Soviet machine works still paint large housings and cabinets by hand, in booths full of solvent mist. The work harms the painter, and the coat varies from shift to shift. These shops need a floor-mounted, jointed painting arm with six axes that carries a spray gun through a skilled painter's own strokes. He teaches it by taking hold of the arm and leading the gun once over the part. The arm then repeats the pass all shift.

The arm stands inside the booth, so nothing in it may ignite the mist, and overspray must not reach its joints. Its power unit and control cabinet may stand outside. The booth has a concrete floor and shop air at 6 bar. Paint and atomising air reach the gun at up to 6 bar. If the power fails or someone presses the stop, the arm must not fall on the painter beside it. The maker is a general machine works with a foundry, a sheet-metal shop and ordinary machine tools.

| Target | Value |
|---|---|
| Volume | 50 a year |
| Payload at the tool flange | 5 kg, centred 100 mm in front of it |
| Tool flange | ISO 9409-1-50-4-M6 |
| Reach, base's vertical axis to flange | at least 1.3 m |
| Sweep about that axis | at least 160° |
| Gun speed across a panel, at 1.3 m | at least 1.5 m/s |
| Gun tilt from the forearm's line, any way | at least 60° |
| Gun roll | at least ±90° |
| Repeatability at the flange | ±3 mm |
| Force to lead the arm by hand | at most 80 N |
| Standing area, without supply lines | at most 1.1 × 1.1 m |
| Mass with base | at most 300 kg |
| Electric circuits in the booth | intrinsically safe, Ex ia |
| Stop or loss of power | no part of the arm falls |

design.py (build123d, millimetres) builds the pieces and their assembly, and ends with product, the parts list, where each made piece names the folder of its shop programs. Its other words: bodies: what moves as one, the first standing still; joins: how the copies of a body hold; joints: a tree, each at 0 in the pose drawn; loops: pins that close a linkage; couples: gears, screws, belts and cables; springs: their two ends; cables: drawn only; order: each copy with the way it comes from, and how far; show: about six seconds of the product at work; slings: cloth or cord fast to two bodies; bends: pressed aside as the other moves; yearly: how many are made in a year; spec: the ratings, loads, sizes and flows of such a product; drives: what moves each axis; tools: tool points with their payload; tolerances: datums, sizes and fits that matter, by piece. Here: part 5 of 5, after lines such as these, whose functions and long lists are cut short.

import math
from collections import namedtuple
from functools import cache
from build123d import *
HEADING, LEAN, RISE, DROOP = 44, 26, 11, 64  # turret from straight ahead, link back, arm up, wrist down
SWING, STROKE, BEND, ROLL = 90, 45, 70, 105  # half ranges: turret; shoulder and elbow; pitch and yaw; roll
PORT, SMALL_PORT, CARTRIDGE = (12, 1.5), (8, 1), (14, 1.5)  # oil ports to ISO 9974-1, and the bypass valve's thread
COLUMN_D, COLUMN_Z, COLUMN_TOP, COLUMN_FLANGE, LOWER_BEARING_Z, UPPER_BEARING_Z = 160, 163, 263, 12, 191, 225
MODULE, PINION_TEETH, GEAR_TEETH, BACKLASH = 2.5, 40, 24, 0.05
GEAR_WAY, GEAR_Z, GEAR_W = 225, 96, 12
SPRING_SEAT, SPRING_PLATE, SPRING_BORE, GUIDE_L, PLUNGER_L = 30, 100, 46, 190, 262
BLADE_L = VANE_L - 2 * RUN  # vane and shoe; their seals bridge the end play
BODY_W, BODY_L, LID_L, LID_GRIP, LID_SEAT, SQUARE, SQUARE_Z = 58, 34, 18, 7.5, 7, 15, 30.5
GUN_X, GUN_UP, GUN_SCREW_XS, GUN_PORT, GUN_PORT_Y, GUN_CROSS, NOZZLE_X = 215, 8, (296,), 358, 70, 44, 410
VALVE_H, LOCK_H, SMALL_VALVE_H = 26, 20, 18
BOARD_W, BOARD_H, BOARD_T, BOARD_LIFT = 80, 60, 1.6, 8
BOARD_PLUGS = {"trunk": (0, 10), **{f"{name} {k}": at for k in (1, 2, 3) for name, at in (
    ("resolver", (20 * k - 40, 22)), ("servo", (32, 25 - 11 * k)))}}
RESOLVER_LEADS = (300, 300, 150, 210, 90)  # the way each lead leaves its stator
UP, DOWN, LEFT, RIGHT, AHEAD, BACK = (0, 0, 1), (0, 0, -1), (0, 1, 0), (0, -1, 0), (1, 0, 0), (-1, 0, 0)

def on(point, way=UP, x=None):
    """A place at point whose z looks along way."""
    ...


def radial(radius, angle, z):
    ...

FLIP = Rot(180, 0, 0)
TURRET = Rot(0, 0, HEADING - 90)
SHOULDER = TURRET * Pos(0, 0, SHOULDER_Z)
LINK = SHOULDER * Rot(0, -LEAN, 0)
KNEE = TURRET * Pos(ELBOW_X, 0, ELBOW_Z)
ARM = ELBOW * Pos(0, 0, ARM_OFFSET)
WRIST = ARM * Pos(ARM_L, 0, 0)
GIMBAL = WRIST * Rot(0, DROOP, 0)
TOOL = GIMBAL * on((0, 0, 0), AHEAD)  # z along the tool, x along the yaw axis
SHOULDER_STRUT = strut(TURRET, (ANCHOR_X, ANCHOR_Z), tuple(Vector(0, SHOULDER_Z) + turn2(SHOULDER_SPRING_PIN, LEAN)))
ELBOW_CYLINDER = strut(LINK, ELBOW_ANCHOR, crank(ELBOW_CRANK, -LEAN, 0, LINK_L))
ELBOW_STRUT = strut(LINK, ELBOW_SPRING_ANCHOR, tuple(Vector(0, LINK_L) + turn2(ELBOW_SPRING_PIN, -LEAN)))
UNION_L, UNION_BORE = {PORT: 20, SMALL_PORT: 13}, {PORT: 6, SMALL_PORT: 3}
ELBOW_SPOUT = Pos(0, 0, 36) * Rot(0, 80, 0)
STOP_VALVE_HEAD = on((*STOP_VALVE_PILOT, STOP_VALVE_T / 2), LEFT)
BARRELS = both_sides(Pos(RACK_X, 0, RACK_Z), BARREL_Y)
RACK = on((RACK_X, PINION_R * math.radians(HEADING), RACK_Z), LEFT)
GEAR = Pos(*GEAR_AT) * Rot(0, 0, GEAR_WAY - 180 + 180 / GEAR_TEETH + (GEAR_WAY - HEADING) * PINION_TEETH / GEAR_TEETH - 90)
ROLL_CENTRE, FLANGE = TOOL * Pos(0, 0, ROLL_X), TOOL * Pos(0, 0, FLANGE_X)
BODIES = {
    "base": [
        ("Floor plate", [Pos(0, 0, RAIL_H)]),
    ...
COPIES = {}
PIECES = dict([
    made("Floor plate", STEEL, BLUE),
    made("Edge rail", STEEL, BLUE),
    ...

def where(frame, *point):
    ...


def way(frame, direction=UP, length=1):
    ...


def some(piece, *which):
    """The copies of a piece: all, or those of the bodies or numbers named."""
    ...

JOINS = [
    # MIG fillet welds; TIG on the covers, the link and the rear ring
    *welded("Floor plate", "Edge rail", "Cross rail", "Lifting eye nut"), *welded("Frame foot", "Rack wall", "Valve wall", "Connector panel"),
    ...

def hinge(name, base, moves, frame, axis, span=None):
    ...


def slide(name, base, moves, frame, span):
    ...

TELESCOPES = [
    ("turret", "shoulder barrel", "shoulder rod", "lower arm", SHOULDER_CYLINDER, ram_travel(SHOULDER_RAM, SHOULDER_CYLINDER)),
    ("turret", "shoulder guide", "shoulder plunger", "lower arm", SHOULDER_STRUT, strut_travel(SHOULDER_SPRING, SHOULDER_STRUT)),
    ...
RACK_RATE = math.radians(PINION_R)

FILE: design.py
JOINTS = [
    hinge("turret", "base", "turret", Pos(0, 0, UPPER_BEARING_Z), UP, [-SWING - HEADING, SWING - HEADING]),
    hinge("shoulder", "turret", "lower arm", SHOULDER, LEFT, [LEAN - STROKE, LEAN + STROKE]),
    hinge("elbow", "lower arm", "upper arm", KNEE, LEFT, [-LEAN - STROKE, STROKE - LEAN]),
    # The controller keeps pitch and yaw together inside a cone of 70 degrees, which the bellows and the yoke allow
    hinge("wrist pitch", "upper arm", "gimbal", WRIST, LEFT, [-DROOP - BEND, BEND - DROOP]),
    hinge("wrist yaw", "gimbal", "cuff", GIMBAL, UP, [-BEND, BEND]),
    hinge("tool roll", "cuff", "tool", ROLL_CENTRE, UP, [-ROLL, ROLL]),
    slide("rack", "base", "rack", RACK, [RACK_RATE * (-SWING - HEADING), RACK_RATE * (SWING - HEADING)]),
    hinge("resolver gear", "base", "resolver gear", GEAR * Pos(0, 0, GEAR_Z), UP),
    *[joint for base, outer, inner, _, (foot, _), travel in TELESCOPES
      for joint in (hinge(outer, base, outer, foot, LEFT, [-10, 10]), slide(inner, outer, inner, foot, travel))],
]
LOOPS = [{"between": [inner, moved], "at": where(foot, 0, 0, length), "axis": way(foot, LEFT)}
         for _, _, inner, moved, (foot, length), _ in TELESCOPES]
SPRINGS = [{"copy": f"{name} spring-1", "from": [f"{name.lower()} guide", where(foot, 0, 0, SPRING_SEAT)],
            "to": [f"{name.lower()} plunger", where(foot, 0, 0, length - SPRING_PLATE)]}
           for name, (foot, length) in (("Shoulder", SHOULDER_STRUT), ("Elbow", ELBOW_STRUT))]


# ================================================================ hoses and cables
FRAMES = {"base": Pos(), "turret": TURRET, "lower arm": LINK, "upper arm": ARM, "gimbal": GIMBAL, "cuff": GIMBAL, "tool": GIMBAL}
HOSE, TOOL_HOSE, LEAD, AIR_TUBE = "#15181f rubber", "#1d3560 rubber", "grey plastic", "#3a7bd5 rubber"


def mouth(piece, number, place):
    copy = some(piece, number)[0]
    return copy.body, copy.place * place


def coupling(piece, number):
    return mouth(f"{piece} union", number, Pos(0, 0, UNION_L[SMALL_PORT if piece in ("Wrist", "Wrist manifold") else PORT]))


def panel(number, outside=False):
    return mouth("Panel union", number, Pos(0, 0, 32) if outside else on((0, 0, -22), DOWN))


def trunk(number):
    return mouth("Panel socket", number, on((0, 0, -16), DOWN))


def plug(board, name):
    return mouth("Junction board", board, Pos(*BOARD_PLUGS[name], BOARD_T))


def resolver(number):
    return mouth("Resolver stator", number,
                 radial(18.5, RESOLVER_LEADS[number - 1], 9)) if number else mouth("Turret resolver", 1, radial(18.5, 270, 12))


def servo(number):
    return mouth("Servo valve", number, on((0, 23, VALVE_H + 11), LEFT)) if number < 4 else mouth("Wrist servo valve", number - 3,
                                                                                                  on((0, 17, SMALL_VALVE_H + 11), LEFT))


def bypass(number, angle):
    return mouth("Bypass valve", number, radial(10, angle, 22))


def pilot(number):
    return mouth("Pilot union", number, on((0, 0, -16), DOWN))


def spout(number):
    return mouth("Hose elbow", number, ELBOW_SPOUT * Pos(0, 0, 16))


def gun(side):
    return mouth("Spray gun", 1, on((42, side * GUN_PORT_Y, GUN_PORT - GUN_X), AHEAD))


def waypoints(route):
    """A route names a body, and then points in that body's frame."""
    for entry in route:
        if isinstance(entry, str):
            body = entry
        else:
            yield body, (FRAMES[body] * Pos(*entry)).position


def before(mouth, length=0):
    return mouth[0], (mouth[1] * Pos(0, 0, length)).position


def cable(d, finish, through):
    return {"d": d, "finish": finish,
            "through": [[body, [round(v, 1) for v in at], [round(v, 3) for v in along.normalized()]] for body, at, along in through]}


def loop(d, finish, start, end, *route):
    """A loose hose that curves through the points of its route."""
    points = [before(start), *waypoints(route), before(end)]
    legs = [b - a for (_, a), (_, b) in zip(points, points[1:])]
    ways = [Vector(way(start[1])), *[a / a.length ** 2 + b / b.length ** 2 for a, b in zip(legs, legs[1:])], Vector(way(end[1], DOWN))]
    through = []
    for k, ((body, a), (other, b)) in enumerate(zip(points, points[1:])):
        pull = 0.35 * legs[k].length
        span = Edge.make_bezier(a, a + ways[k].normalized() * pull, b - ways[k + 1].normalized() * pull, b)
        count = math.ceil(legs[k].length / (4 * d)) if body == other else 1
        through += [(body, span @ (j / count), span % (j / count)) for j in range(count)]
    return cable(d, finish, [*through, (*points[-1], ways[-1])])


def line(d, finish, start, lead, end, tail, *route):
    """A line whose first and last corner stand before its mouths; each corner is rounded as widely as its legs allow."""
    corners = [before(start), before(start, lead), *waypoints(route), before(end, tail), before(end)]
    legs = [b - a for (_, a), (_, b) in zip(corners, corners[1:])]
    ways = [leg.normalized() for leg in legs]
    bends = [0, *[math.tan(math.radians(a.get_angle(b)) / 2) for a, b in zip(ways, ways[1:])], 0]
    radii = [leg.length / (a + b) for leg, a, b in zip(legs, bends, bends[1:])]
    through = [(*corners[0], ways[0])]
    for k, (body, at) in enumerate(corners[1:-1]):
        reach = min(radii[k:k + 2]) * bends[k + 1]
        arc = Edge.make_tangent_arc(at - ways[k] * reach, ways[k], at + ways[k + 1] * reach)
        through += [(body, arc @ t, arc % t) for t in (0, 0.5, 1) if min((arc @ t - p[1]).length for p in (through[-1], corners[-1])) > d / 2]
    return cable(d, finish, [*through, (*corners[-1], ways[-1])])


#   oil 63 bar, 25 L/min: through the stop valve, then a pressure and a return hose through the three manifolds to the wrist's; an A and a B
#     hose from each valve to its actuator. All are braided PTFE: DN6 convoluted (least bend radius 19, 88 bar) and DN3
#   run air, 6 bar, vented in the cabinet by the emergency stop, a power cut or the teach switch: it holds the stop valve open. Without it
#     all six drives lose their pressure, the lock valves of turret, shoulder and elbow shut, and their reliefs brake the arm at 80 bar
#   teach air, 6 bar, only while the operator holds the cabinet's enabling switch: the six bypass valves join A, B and the return, so that
#     the rods' volume passes; letting go locks the arm
#   paint and air, 3 to 6 bar: a conductive hose each through the spindle and along the links to the gun, whose air lifts its needle and atomises
#   The robot carries no solenoid, switch or store of energy that could ignite solvent. Ex ia barriers hold each circuit to 12 V and 0.1 A:
#     +-40 mA from six servo amplifiers: a pair in the trunk cable and a lead to each servo valve
#     7 V, 5 kHz, 25 mA each from the resolver card: three pairs in the trunk cable and a six-core lead to each resolver
#   earth, against static charge: from the screw on the connector panel by two cores of each trunk cable to a screw of its junction board,
#     and on to link, wrist and gun by the hoses' braid
# Between its clips each line is longer than its joint's whole range asks; those to the roll axis lie in a loop under the wrist's manifold.
CABLES = [
    # paint and air over the wrist; the four supply hoses on the floor
    loop(17, TOOL_HOSE, spout(1), gun(1), "upper arm", (762, -38, 117), (863, -58, 60), "tool", (166, -20, 80), (248, -31, 111), (313, -48, 115)),
    loop(17, TOOL_HOSE, spout(2), gun(-1), "upper arm", (787, -12, 112), (882, -39, 62), "tool", (158, 20, 76), (256, 4, 119), (331, 47, 118)),
    loop(19, HOSE, panel(1, True), mouth("Hose coupling", 1, FLIP), "base", (-111, 420, 155),
         (-271, 536, 26), (-479, 529, 12), (-662, 511, 12), (-696, 567, 11),
         (-606, 677, 11), (-516, 691, 11)),
    loop(19, HOSE, panel(2, True), mouth("Hose coupling", 2, FLIP), "base",
         (-38, 407, 160), (45, 585, 22), (145, 648, 11), (185, 720, 11), (125, 782, 11)),
    loop(17, HOSE, panel(3, True), mouth("Hose coupling", 3, FLIP), "base", (-58, 420, 82), (-135, 555, 18),
         (-330, 582, 10), (-500, 556, 10), (-585, 544, 10), (-636, 594, 10), (-582, 648, 10), (-480, 662, 10)),
    loop(17, HOSE, panel(4, True), mouth("Hose coupling", 4, FLIP), "base", (15, 420, 82),
         (85, 555, 16), (180, 622, 10), (228, 715, 10), (170, 804, 10), (70, 830, 10)),
    # paint and air
    line(12, TOOL_HOSE, panel(3), 13, coupling("Hose block", 1), 5, "base", (-10, 40, 56), (-5, -17, 118), "turret", (-6, -15, 418), (-144, -97, 481),
         (-18, -122, 718), "lower arm", (-9, -61, 200), (19, -64, 521), (-91, -104, 672), "upper arm", (98, -28, 94), (552, -19, 69)),
    line(12, TOOL_HOSE, panel(4), 18, coupling("Hose block", 2), 9, "base", (14, 24, 50), (9, -18, 56), "turret", (17, -3, 336), (-142, 83, 460),
         "lower arm", (64, 110, 90), (-1, 71, 182), (18, 63, 530), (-86, 98, 672), "upper arm", (37, 9, 67), (585, 19, 74)),
    # pressure and return
    line(10, HOSE, coupling("Stop valve", 1), 9, coupling("Manifold", 3), 9),
    line(10, HOSE, coupling("Stop valve", 2), 16, coupling("Manifold", 4), 39),
    line(10, HOSE, coupling("Manifold", 1), 55, coupling("Manifold", 7), 72, "base", (-101, -40, 73), (0, -5, 74), (32, 0, 100),
         "turret", (-9, -8, 178), (-12, -20, 311)),
    line(10, HOSE, coupling("Manifold", 2), 55, coupling("Manifold", 8), 21, "base", (-121, -40, 108), (-82, 20, 50), (-22, 3, 61),
         "turret", (-18, 12, 336), (-95, 63, 406)),
    line(10, HOSE, coupling("Manifold", 9), 39, coupling("Manifold", 13), 114),
    line(10, HOSE, coupling("Manifold", 10), 19, coupling("Manifold", 14), 19, "turret", (142, -8, 441)),
    line(10, HOSE, coupling("Manifold", 15), 44, coupling("Wrist feed", 1), 64,
         "lower arm", (48, -112, 70), (4, -53, 158), (7, -93, 377), (37, -48, 510),
         (-6, -83, 588), (-23, -85, 672)),
    line(10, HOSE, coupling("Manifold", 16), 83, coupling("Wrist feed", 2), 85,
         "lower arm", (56, -134, 75), (2, -60, 188), (-21, -126, 376), (37, -59, 475),
         (-4, -97, 616), (19, -88, 665)),
    # A and B of turret, shoulder, elbow, pitch, yaw and roll
    line(10, HOSE, coupling("Manifold", 5), 33, coupling("Cylinder", 1), 152),
    line(10, HOSE, coupling("Manifold", 6), 34, coupling("Cylinder", 2), 126),
    line(10, HOSE, coupling("Manifold", 11), 44, coupling("Cylinder", 3), 56),
    line(10, HOSE, coupling("Manifold", 12), 33, coupling("Cylinder", 4), 24, "turret", (-106, 132, 336)),
    line(10, HOSE, coupling("Manifold", 17), 36, coupling("Cylinder", 5), 31, "turret",
         (66, -110, 340), (163, -10, 510), (5, 148, 700), "lower arm", (-10, 84, 121)),
    line(10, HOSE, coupling("Manifold", 18), 42, coupling("Cylinder", 6), 36, "turret",
         (104, -139, 355), (121, 49, 563), (-7, 149, 680), "lower arm", (-24, 67, 163),
         (10, 56, 216), (-35, 61, 252)),
    line(6, HOSE, coupling("Wrist manifold", 1), 44, coupling("Wrist", 1), 44),
    line(6, HOSE, coupling("Wrist manifold", 2), 45, coupling("Wrist", 2), 44),
    line(6, HOSE, coupling("Wrist manifold", 3), 22, coupling("Wrist", 3), 74, "upper arm", (766, -19, -56)),
    line(6, HOSE, coupling("Wrist manifold", 4), 21, coupling("Wrist", 4), 75, "upper arm", (765, 19, -60)),
    line(6, HOSE, coupling("Wrist manifold", 5), 27, coupling("Wrist", 5), 36, "upper arm", (675, -44, -92), (660, 21, -98)),
    line(6, HOSE, coupling("Wrist manifold", 6), 25, coupling("Wrist", 6), 36, "upper arm", (676, 39, -79), (667, -29, -78)),
    # run air to the stop valve; teach air from one bypass valve to the next
    line(4, AIR_TUBE, pilot(1), 25, mouth("Stop valve", 1, STOP_VALVE_HEAD * radial(16, 180, 14)), 55, "base", (-135, 225, 128)),
    line(4, AIR_TUBE, pilot(2), 70, bypass(1, 0), 90),
    line(4, AIR_TUBE, bypass(1, 180), 52, bypass(2, 180), 65, "base", (-96, 10, 81), (-5, -2, 56), "turret", (18, -17, 135), (-2, 4, 321),
         (-70, 10, 320)),
    line(4, AIR_TUBE, bypass(2, 0), 60, bypass(3, 180), 60, "turret", (150, 60, 400), (150, -60, 400)),
    line(4, AIR_TUBE, bypass(3, 0), 61, bypass(4, 180), 43, "turret", (-45, -118, 626), "lower arm", (40, -93, 75), (17, -48, 168), (54, -93, 369),
         (25, -79, 470), (15, -99, 645), "upper arm", (-8, -98, 6), (561, -11, -10), (610, -9, -60), (577, -125, -101)),
    loop(4, AIR_TUBE, bypass(4, 0), bypass(5, 180)),
    loop(4, AIR_TUBE, bypass(5, 0), bypass(6, 180)),
    # trunk cables
    line(9, LEAD, trunk(3), 10, plug(1, "trunk"), 51),
    line(9, LEAD, trunk(2), 13, plug(2, "trunk"), 46, "base", (-3, 67, 60), (10, 17, 72), "turret", (22, 11, 343), (87, -75, 437)),
    line(9, LEAD, trunk(1), 19, plug(3, "trunk"), 36, "base", (-8, 97, 86), (31, 3, 58),
         (6, 4, 113), (2, 12, 145), "turret", (3, 35, 524), (-45, 133, 617),
         "lower arm", (29, 66, 165), (7, 52, 233), (69, 91, 318), (22, 72, 470),
         (42, 58, 495), (-17, 79, 631), "upper arm", (-6, 70, -1), (609, -17, 15),
         (609, -12, 74), (591, -76, 75)),
    # leads
    line(5, LEAD, plug(1, "resolver 1"), 15, resolver(0), 101, "base", (161, -191, 201)),
    line(4, LEAD, plug(1, "servo 1"), 22, servo(1), 64, "base", (83, 178, 231)),
    line(5, LEAD, plug(2, "resolver 1"), 18, resolver(1), 8),
    line(5, LEAD, plug(2, "resolver 2"), 32, resolver(2), 64, "turret", (59, -95, 818), "lower arm", (-5, -61, 191), (47, -68, 299)),
    line(4, LEAD, plug(2, "servo 1"), 31, servo(2), 27, "turret", (156, 29, 481)),
    line(4, LEAD, plug(2, "servo 2"), 37, servo(3), 16),
    line(5, LEAD, plug(3, "resolver 1"), 33, resolver(3), 104),
    line(5, LEAD, plug(3, "resolver 2"), 14, resolver(4), 18, "upper arm", (700, -82, -47), (723, -62, -63), (816, -50, 54)),
    line(5, LEAD, plug(3, "resolver 3"), 31, resolver(5), 51, "upper arm", (688, -83, -121), (793, -53, -2), "gimbal", (7, -51, -56)),
    line(4, LEAD, plug(3, "servo 1"), 28, servo(4), 14, "upper arm", (700, -19, 116)),
    line(4, LEAD, plug(3, "servo 2"), 22, servo(5), 4, "upper arm", (725, -62, 54)),
    line(4, LEAD, plug(3, "servo 3"), 27, servo(6), 17),
]

OIL_BAR = 63


def flow(medium, bar, inlet, outlet):
    """A passage from one union to another, each given by piece and number."""
    return {"of": medium, "bar": bar, "in": where(some(*inlet)[0].place, 0, 0, 5), "out": where(some(*outlet)[0].place, 0, 0, 5)}


FLOWS = [flow("oil", OIL_BAR, ("Manifold union", 3), ("Manifold union", 1)), flow("paint", 6, ("Hose block union", 1), ("Hose elbow", 1)),
         flow("air", 6, ("Hose block union", 2), ("Hose elbow", 2))]


# ================================================================ order of assembly
def first(piece, *which):
    return [{"put": [some(piece, *which)[0].name]}]


def put(piece, *which, side=UP, travel=70, mate=None):
    """Each copy comes from its own side; mate is the other ring of a bearing or the other half of a resolver."""
    steps = {}
    for copy in some(piece, *which):
        steps.setdefault(tuple(way(copy.place, side)), []).extend([copy.name] + ([copy.name.replace(piece, mate)] if mate else []))
    return [{"put": names, "from": direction, "travel": travel} for direction, names in steps.items()]


def led(names, *moves):
    """Brings copies or a group in by straight moves (frame, direction, length), listed from its place outward."""
    names = [names] if isinstance(names, str) else names
    if len(moves) == 1:
        return [{"put": names, "from": way(*moves[0][:2]), "travel": moves[0][2]}]
    return [{"put": names, "path": [way(*move) for move in moves]}]


def group(name, *steps):
    return [{"group": name, "steps": [step for run in steps for step in run]}]


def build_cylinder(name, size="Rod", bush="Eye bush"):
    """The head goes on from the rod's inner end, so that its seal passes no thread of the rod's size."""
    rod, barrel, foot = f"{name.lower()} rod", f"{name.lower()} barrel", some(f"{name} cylinder cap")[0].place
    return (group(f"{name} head", first(f"{name} cylinder head"), put(f"{name} rod seal"), put(f"{name} tube seal", 2, side=DOWN))
            + group(f"{name} cap", first(f"{name} cylinder cap"), put(bush, barrel), put(f"{name} tube seal", 1))
            + group(rod, first(f"{name} piston rod"), led(f"@{name} head", (foot, DOWN, 250)),
                    put(f"{name} piston", side=DOWN), put(f"{name} piston seal", side=DOWN))
            + group(f"{name} cylinder", first(f"{name} cylinder tube"), led(f"@{name} cap", (foot, DOWN, 70)), put(f"{name} lock ring", barrel),
                    led(f"@{rod}", (foot, UP, 200)), put(f"{size} nut", rod), put(f"{size} end", rod)))


def build_strut(name):
    """Closed under a bench press. It then holds its own spring, and is pinned unloaded, with its joint swung just past the end of its range."""
    guide, plunger = f"{name.lower()} guide", f"{name.lower()} plunger"
    return (group(f"{name} gland", first("Spring gland", guide), put("Guide bush", guide))
            + group(f"{name} strut", first("Spring guide", guide), put("Eye bush", guide), put("Spring plunger", plunger, travel=280),
                    led(f"@{name} gland", (some("Spring guide", guide)[0].place, UP, 280)), put(f"{name} spring", travel=400),
                    put("Spring plate", plunger, travel=90), put("Preload nut", plunger), put("Rod nut", plunger), put("Rod end", plunger)))


def build_vane(name, case, rotor, number):
    centre, top, bottom = some(name)[0].place, 2 * number - 1, 2 * number
    return (group(f"{case} rotor", first("Vane shaft", rotor), put("Hub seal", rotor), put("Vane", rotor, side=AHEAD),
                  put("Vane seal", rotor, side=AHEAD), put("Vane shaft seal", rotor))
            + group(f"{case} shoe", first("Vane shoe", case), put("Shoe seal", case, side=BACK), put("Shoe dowel", case))
            + group(f"lid {top}", first("Vane lid", top), put("Lid seal", top, side=DOWN), put("Stop pin", case))
            + group(f"lid {bottom}", first("Vane lid", bottom), put("Lid seal", bottom, side=DOWN))
            + group(case, first(name), put("Wrist union", case), led(f"@lid {bottom}", (centre, DOWN, 60)),
                    led(f"@{case} shoe", (centre, UP, 60)), led(f"@{case} rotor", (centre, UP, 90)),
                    led(f"@lid {top}", (centre, UP, 60)), put("Lid screw", case), put("Vane shim", case),
                    put("Vane bearing outer ring", case, mate="Vane bearing inner ring"), put("Vane circlip", rotor), fit_resolver(3 + number)))


def fit_resolver(number):
    return (put("Resolver stator", number, mate="Resolver rotor", travel=25) + put("Rotor screw", number, travel=25)
            + put("Resolver screw", *nth(number, 3), travel=25))


def fit_axle(name, number, travel):
    return (put(f"{name} pin", travel=travel) + put(f"{name} end washer", travel=30) + put("End washer screw", number, travel=30)
            + put("Joint set screw", number, travel=35))


def fit_board(body):
    return put("Board spacer", body, travel=30) + put("Junction board", body, travel=30) + put("Board screw", body, travel=30)


def nth(number, count):
    return range(count * (number - 1) + 1, count * number + 1)


def fit_barrel(number):
    return (put("Rack barrel", number, travel=220) + put("Barrel screw", *nth(number, 4), travel=220) + put("Rack buffer", number)
            + put("Shoulder lock ring", number) + led(f"@rack cap {number}", (BARRELS[number - 1], UP, 70)))


def fit_valves(number):
    return (group(f"valves {number}", first("Manifold", number), put("Manifold union", *nth(number, 6)), put("Bypass valve", number),
                  put("Lock valve", number), put("Servo valve", number), put("Valve stack screw", *nth(number, 4)))
            + led(f"@valves {number}", (some("Manifold", number)[0].place, LEFT, 120)) + put("Manifold screw", *nth(number, 2)))


def fit_column():
    """The screws hang in the column's flange as it is lowered onto the deck."""
    return (group("column", first("Bearing column"), put("Column washer"), put("Column screw"),
                  put("Spindle bearing cup", 2, mate="Spindle bearing cone"), put("Spindle seal"))
            + led("@column", (HERE, DOWN, 220)))


def fit_pin(piece, number, clip):
    return put(piece, number, travel=130) + put("Pin clip", clip, side=BACK, travel=30)


def fit_link_pin(number, *moves):
    return led([f"Pin spacer-{k}" for k in nth(number, 2)], *moves) + fit_pin("Long pin", number, number + 2)


def fit_clip(piece, number, screw):
    return put(piece, number, travel=20) + put("Clip screw", screw, travel=20)


def wrap(*bands):
    """An open band is laid round its bellows and buckled"""
    return [{"put": [f"{band} band-1"], "in_place": "wound"} for band in bands]


HERE = Pos()
ORDER = [
    # floor plate, frame and axis 1
    *group("floor plate", first("Floor plate"), put("Lifting eye nut"), put("Edge rail", side=DOWN), put("Cross rail", side=DOWN),
           put("Lifting eye")), {"put": ["@floor plate"]}, *put("Frame dowel"), *put("Frame diamond pin"),
    *group("fork", first("Fork"), put("Spindle", side=DOWN), put("Fork screw"), fit_column(),
           put("Spindle bearing cup", 1, mate="Spindle bearing cone", travel=130), put("Spindle lock nut", side=DOWN, travel=100),
           put("Pinion key"), put("Pinion", side=DOWN), put("Pinion circlip", side=DOWN)),
    *[step for k in (1, 2) for step in group(f"rack cap {k}", first("Rack cap", k), put("Barrel seal", k, side=DOWN))],
    *group("rack", first("Piston rack"), put("Rack seal")),
    *group("rack block", first("Rack block"), put("Rack block dowel"), put("Rack block diamond pin"), fit_barrel(2)),
    *group("turret resolver", [{"put": ["Turret resolver-1", "Turret resolver shaft-1"]}], put("Resolver gear"),
           put("Gear set screw", travel=40), put("Resolver plate", side=DOWN), put("Turret resolver screw")),
    *group("frame", first("Frame foot"), led(["Rack wall-1", "Connector panel-1"], (HERE, UP, 50)),
           put("Frame deck", side=BACK), put("Valve wall", side=DOWN), led("@rack block", (HERE, BACK, 10), (HERE, DOWN, 130)),
           put("Rack block screw", travel=120), put("Grease nipple"), led("@rack", (HERE, RIGHT, 420)), fit_barrel(1),
           put("Panel union"), put("Stop valve", travel=30), put("Stop valve screw", travel=55), put("Stop valve union", travel=20),
           led("@fork", (HERE, UP, 220)),
           led("@turret resolver", (Rot(0, 0, GEAR_WAY), AHEAD, 12), (HERE, RIGHT, 250)), put("Plate washer"), put("Plate screw")),
    *led("@frame", (HERE, UP, 100)), *put("Frame bolt"), *put("Cylinder union", "base", travel=150),
    *fit_valves(1), *fit_board("base"), *put("Pilot union"), *put("Panel socket"), *put("Earth washer"), *put("Earth screw"),
    # turret
    *led(["Shoulder buffer-1", "Shoulder buffer-2"], (TURRET, AHEAD, 100)), *put("Stop bar", travel=180),
    *fit_valves(2), *fit_valves(3), *fit_board("turret"), *fit_clip("Cable clip", 1, 1),
    *build_cylinder("Shoulder"), *led("@Shoulder cylinder", (TURRET, BACK, 150)),
    *fit_pin("Short pin", 1, 1), *put("Cylinder union", "shoulder barrel", travel=20),
    *build_strut("Shoulder"), *led("@Shoulder strut", (TURRET, AHEAD, 150)), *fit_pin("Short pin", 2, 2),
    *[step for k in (1, 2)
      for step in group(f"drum {k}", first("Drum half", k),
                        put("Clinch nut", *nth(k, 3), travel=20)) + led(f"@drum {k}", (some("Drum half", k)[0].place, LEFT, 220))],
    *put("Drum screw", travel=20), *put("Collar", travel=200), *put("Collar screw", travel=20), *led("Name plate-1", (TURRET, AHEAD, 30)),
    # lower arm
    *group("link", first("Link cheek", 1), led(["Link web-1", "Link web-2", "Link hub-1"], (LINK, LEFT, 60)),
           put("Link cheek", 2, side=DOWN), put("Elbow buffer", travel=20)),
    *led("@link", (LINK, UP, 200)), *put("Shoulder bearing cup", mate="Shoulder bearing cone", side=DOWN),
    *fit_axle("Shoulder", 1, 190),
    *put("Shoulder shim"), *put("Shoulder cap"), *put("Shoulder cap screw"), *fit_resolver(1),
    *fit_link_pin(1, (TURRET, BACK, 200)), *fit_link_pin(2, (TURRET, AHEAD, 200)),
    *build_cylinder("Elbow"), *led("@Elbow cylinder", (ELBOW_CYLINDER[0], UP, 400)), *build_strut("Elbow"), *led("@Elbow strut", (LINK, UP, 450)),
    *fit_link_pin(3, (LINK, DOWN, 130), (LINK, AHEAD, 40), (LINK, DOWN, 60), (LINK, AHEAD, 200)),
    *fit_link_pin(4, (LINK, DOWN, 96), (LINK, AHEAD, 200)),
    *led("Shoulder bellows-1", (HERE, UP, 60), (LINK, UP, 700)),
    *led("Lower hoop-1", (LINK, UP, 620)), *put("Hoop screw", 1, 2, travel=110), *wrap("Collar"),
    *put("Cylinder union", "elbow barrel", travel=40), *fit_clip("Hose clip", 1, 2), *fit_clip("Hose clip", 3, 4),
    *led("Lower bellows-1", (ELBOW_CYLINDER[0], UP, 620)),
    *led("Middle hoop-1", (ELBOW_CYLINDER[0], UP, 480)), *put("Hoop screw", 3, 4, travel=110), *wrap("Lower"),
    *led("Upper bellows-1", (ELBOW_CYLINDER[0], UP, 480)),
    *led("Upper hoop-1", (LINK, UP, 260)), *put("Hoop screw", 5, 6, travel=110), *wrap("Middle"),
    *fit_clip("Hose clip", 2, 3), *fit_clip("Small hose clip", 1, 5),
    # elbow and upper arm
    *led("Elbow lever-1", (HERE, UP, 120)), *led(["Elbow spacer-1", "Elbow spacer-2"], (LINK, UP, 100)),
    *put("Elbow bearing outer ring", mate="Elbow bearing inner ring"),
    *fit_axle("Elbow", 2, 130), *fit_pin("Short pin", 3, 7), *fit_pin("Short pin", 4, 8),
    *put("Elbow cap"), *put("Elbow cap screw"), *fit_resolver(2), *led("Elbow bellows-1", (LINK, UP, 100), (HERE, UP, 280)), *wrap("Upper"),
    *group("upper arm", first("Upper arm"), put("Lever dowel"), put("Lever diamond pin"), put("Knee rim", side=DOWN), put("Knee screw")),
    *led("@upper arm", (ARM, AHEAD, 9), (ARM, UP, 200)), *put("Lever screw"), *wrap("Knee"),
    # wrist, built on the bench
    *build_vane("Gimbal", "gimbal", "cuff", 1), *build_vane("Wrist cuff", "cuff", "tool", 2), *build_cylinder("Wrist", "Small rod", "Small eye bush"),
    *group("rear ring", first("Rear ring"), put("Ring tab")),
    *group("wrist valves", first("Wrist manifold"), put("Wrist feed union"), put("Wrist manifold union"),
           put("Gallery plug"), put("Wrist servo valve"), put("Wrist valve screw")),
    *group("pitch axle", [{"put": ["@gimbal"]}], put("Thrust washer")),
    *group("anchor side", first("Wrist side", 2), put("Anchor stud"), put("Anchor washer"), put("Anchor screw")),
    *group("dish", first("Wrist dish"), put("Grommet")),
    *group("wrist", [{"put": ["@wrist valves"]}], put("Wrist side", 1, side=RIGHT),
           put("Hose block"), put("Hose block union"), fit_clip("Cable clip", 2, 6),
           led("@pitch axle", (ARM, LEFT, 60)), led("@anchor side", (ARM, LEFT, 70)),
           put("Tie screw"), put("Bypass valve", "upper arm"), fit_board("upper arm"),
           put("Needle bearing outer ring", mate="Needle bearing inner ring"), fit_resolver(3),
           put("Pitch crank"), put("Hub washer", "gimbal"), put("Hub screw", "gimbal"),
           led("@Wrist cylinder", (ARM, LEFT, 60)), put("Anchor clip", side=BACK, travel=30), put("Crank washer"), put("Crank screw"),
           put("Yoke"), put("Hub washer", "cuff"), put("Hub screw", "cuff"), led("@dish", (ARM, BACK, 70)),
           put("Side screw"), led("@rear ring", (ARM, BACK, 60)), put("Tab screw")),
    *led("@wrist", (ARM, AHEAD, 60)), *put("Dish screw", travel=350), *put("Wrist union", "wrist barrel"),
    *put("Forearm shell", side=DOWN, travel=400), *put("Forearm rim", travel=200), *put("Rim screw"), *put("Hose elbow"),
    *led("Wrist bellows-1", (ARM, AHEAD, 60), (TOOL, UP, 220)), *led("@cuff", (TOOL, UP, 80)),
    *put("Yoke screw"), *put("Cuff plug"), *wrap("Forearm", "Cuff"),
    # tool
    *put("Tool flange"), *put("Hub washer", "tool"), *put("Hub screw", "tool"), *put("Flange dowel"),
    *group("mount", first("Tool mount"), put("Gun bracket"), put("Bracket screw"),
           put("Ring spoke"), put("Front ring", side=DOWN), put("Spoke screw")),
    *led("@mount", (TOOL, UP, 60)), *put("Mount screw"), *put("Spray gun", side=RIGHT), *put("Gun screw"),
    # covers
    *put("Arm cover", travel=200), *put("Arm cover screw", travel=20),
    *group("front cover", first("Front box wall"), put("Front box lid"), led(["Box lug-1", "Box lug-2"], (HERE, LEFT, 80))),
    *led("@front cover", (HERE, RIGHT, 300)), *put("Lug screw"),
    *group("rear cover", first("Rear box wall"), put("Rear box lid")),
    *led("@rear cover", (HERE, LEFT, 330)), *put("Box screw"), *put("Hose coupling", side=AHEAD),
]

product = {
    "name": "Soviet hydraulic painting robot arm",
    "yearly": 50,
    "pieces": PIECES,
    "bodies": {body: [copy.name for piece in COPIES for copy in some(piece, body)] for body in BODIES},
    "joins": JOINS,
    "joints": JOINTS,
    "loops": LOOPS,
    "couples": [{"follows": "rack", "drive": "turret", "ratio": RACK_RATE, "between": ["Piston rack-1", "Pinion-1"]},
                {"follows": "resolver gear", "drive": "turret", "ratio": -PINION_TEETH / GEAR_TEETH, "between": ["Resolver gear-1", "Pinion-1"]}],
    "springs": SPRINGS,
    # The bellows over a joint are fast to both of its links, and fold between them; they carry no load
    "slings": [["Shoulder bellows-1", "turret", "lower arm"],
               ["Elbow bellows-1", "lower arm", "upper arm"], ["Wrist bellows-1", "upper arm", "cuff"]],
    # As the wrist rises, the pitch cylinder's round rod end and its button screw press the soft folds aside
    "bends": [["Wrist bellows-1", "Small rod end-1"], ["Wrist bellows-1", "Crank screw-1"]],
    # At 63 bar; peak is the stall force on the rod's side. In mid-range that gives 395 N m at the turret, 590 at the shoulder,
    # 300 at the elbow and 65 at the wrist. The brakes of the three main axes are lock valves that shut the oil in
    "drives": [{"joint": "rack", "by": ["Rack barrel-2", "Piston rack-1"], "rated": 7000, "peak": 7900, "speed": 80, "brake": True},
               {"joint": "shoulder rod", "by": ["Shoulder cylinder tube-1", "Shoulder piston-1"],
                "rated": 5300, "peak": 5900, "speed": 130, "brake": True},
               {"joint": "elbow rod", "by": ["Elbow cylinder tube-1", "Elbow piston-1"], "rated": 3400, "peak": 3800, "speed": 105, "brake": True},
               {"joint": "wrist rod", "by": ["Wrist cylinder tube-1", "Wrist piston-1"], "rated": 1700, "peak": 1900, "speed": 105},
               {"joint": "wrist yaw", "by": ["Gimbal-1", "Vane-1"], "rated": 25, "peak": 27, "speed": 180},
               {"joint": "tool roll", "by": ["Wrist cuff-1", "Vane-2"], "rated": 10, "peak": 27, "speed": 240}],
    "tools": [{"on": "Tool flange-1", "at": where(FLANGE), "payload_kg": 5}],
    "cables": CABLES,
    # The end faces that set the vanes' end play.
    "tolerances": {name: {"features": [{"at": [x, y, side * length / 2], "place": 0.03} for side in (-1, 1)]}
                   for name, x, y, length in (("Vane", 20, 2.6, BLADE_L), ("Vane shoe", -23, 3, BLADE_L), ("Gimbal", 0, 27.4, BODY_L))},
    "order": ORDER,
    "show": [{"move": {"turret": -10, "shoulder": 22, "elbow": -12, "wrist pitch": -45, "wrist yaw": -25}, "seconds": 1.3},
             {"move": {"turret": -80, "wrist yaw": 25}, "seconds": 1.5, "steady": True},
             {"move": {"shoulder": 32, "elbow": -4, "wrist pitch": -60, "tool roll": 45}, "seconds": 0.7},
             {"move": {"turret": 15, "wrist yaw": -25}, "seconds": 1.8, "steady": True},
             {"move": {"turret": 0, "shoulder": 0, "elbow": 0, "wrist pitch": 0, "wrist yaw": 0, "tool roll": 0}, "seconds": 1.2}],
    "spec": {"grams": 265000, "volts": 7, "bar": OIL_BAR, "flows": FLOWS,
             "loads": [{"in": f"{name}-1", "bar": OIL_BAR}
                       for name in ("Rack barrel", "Shoulder cylinder tube", "Elbow cylinder tube", "Wrist cylinder tube")]},
}
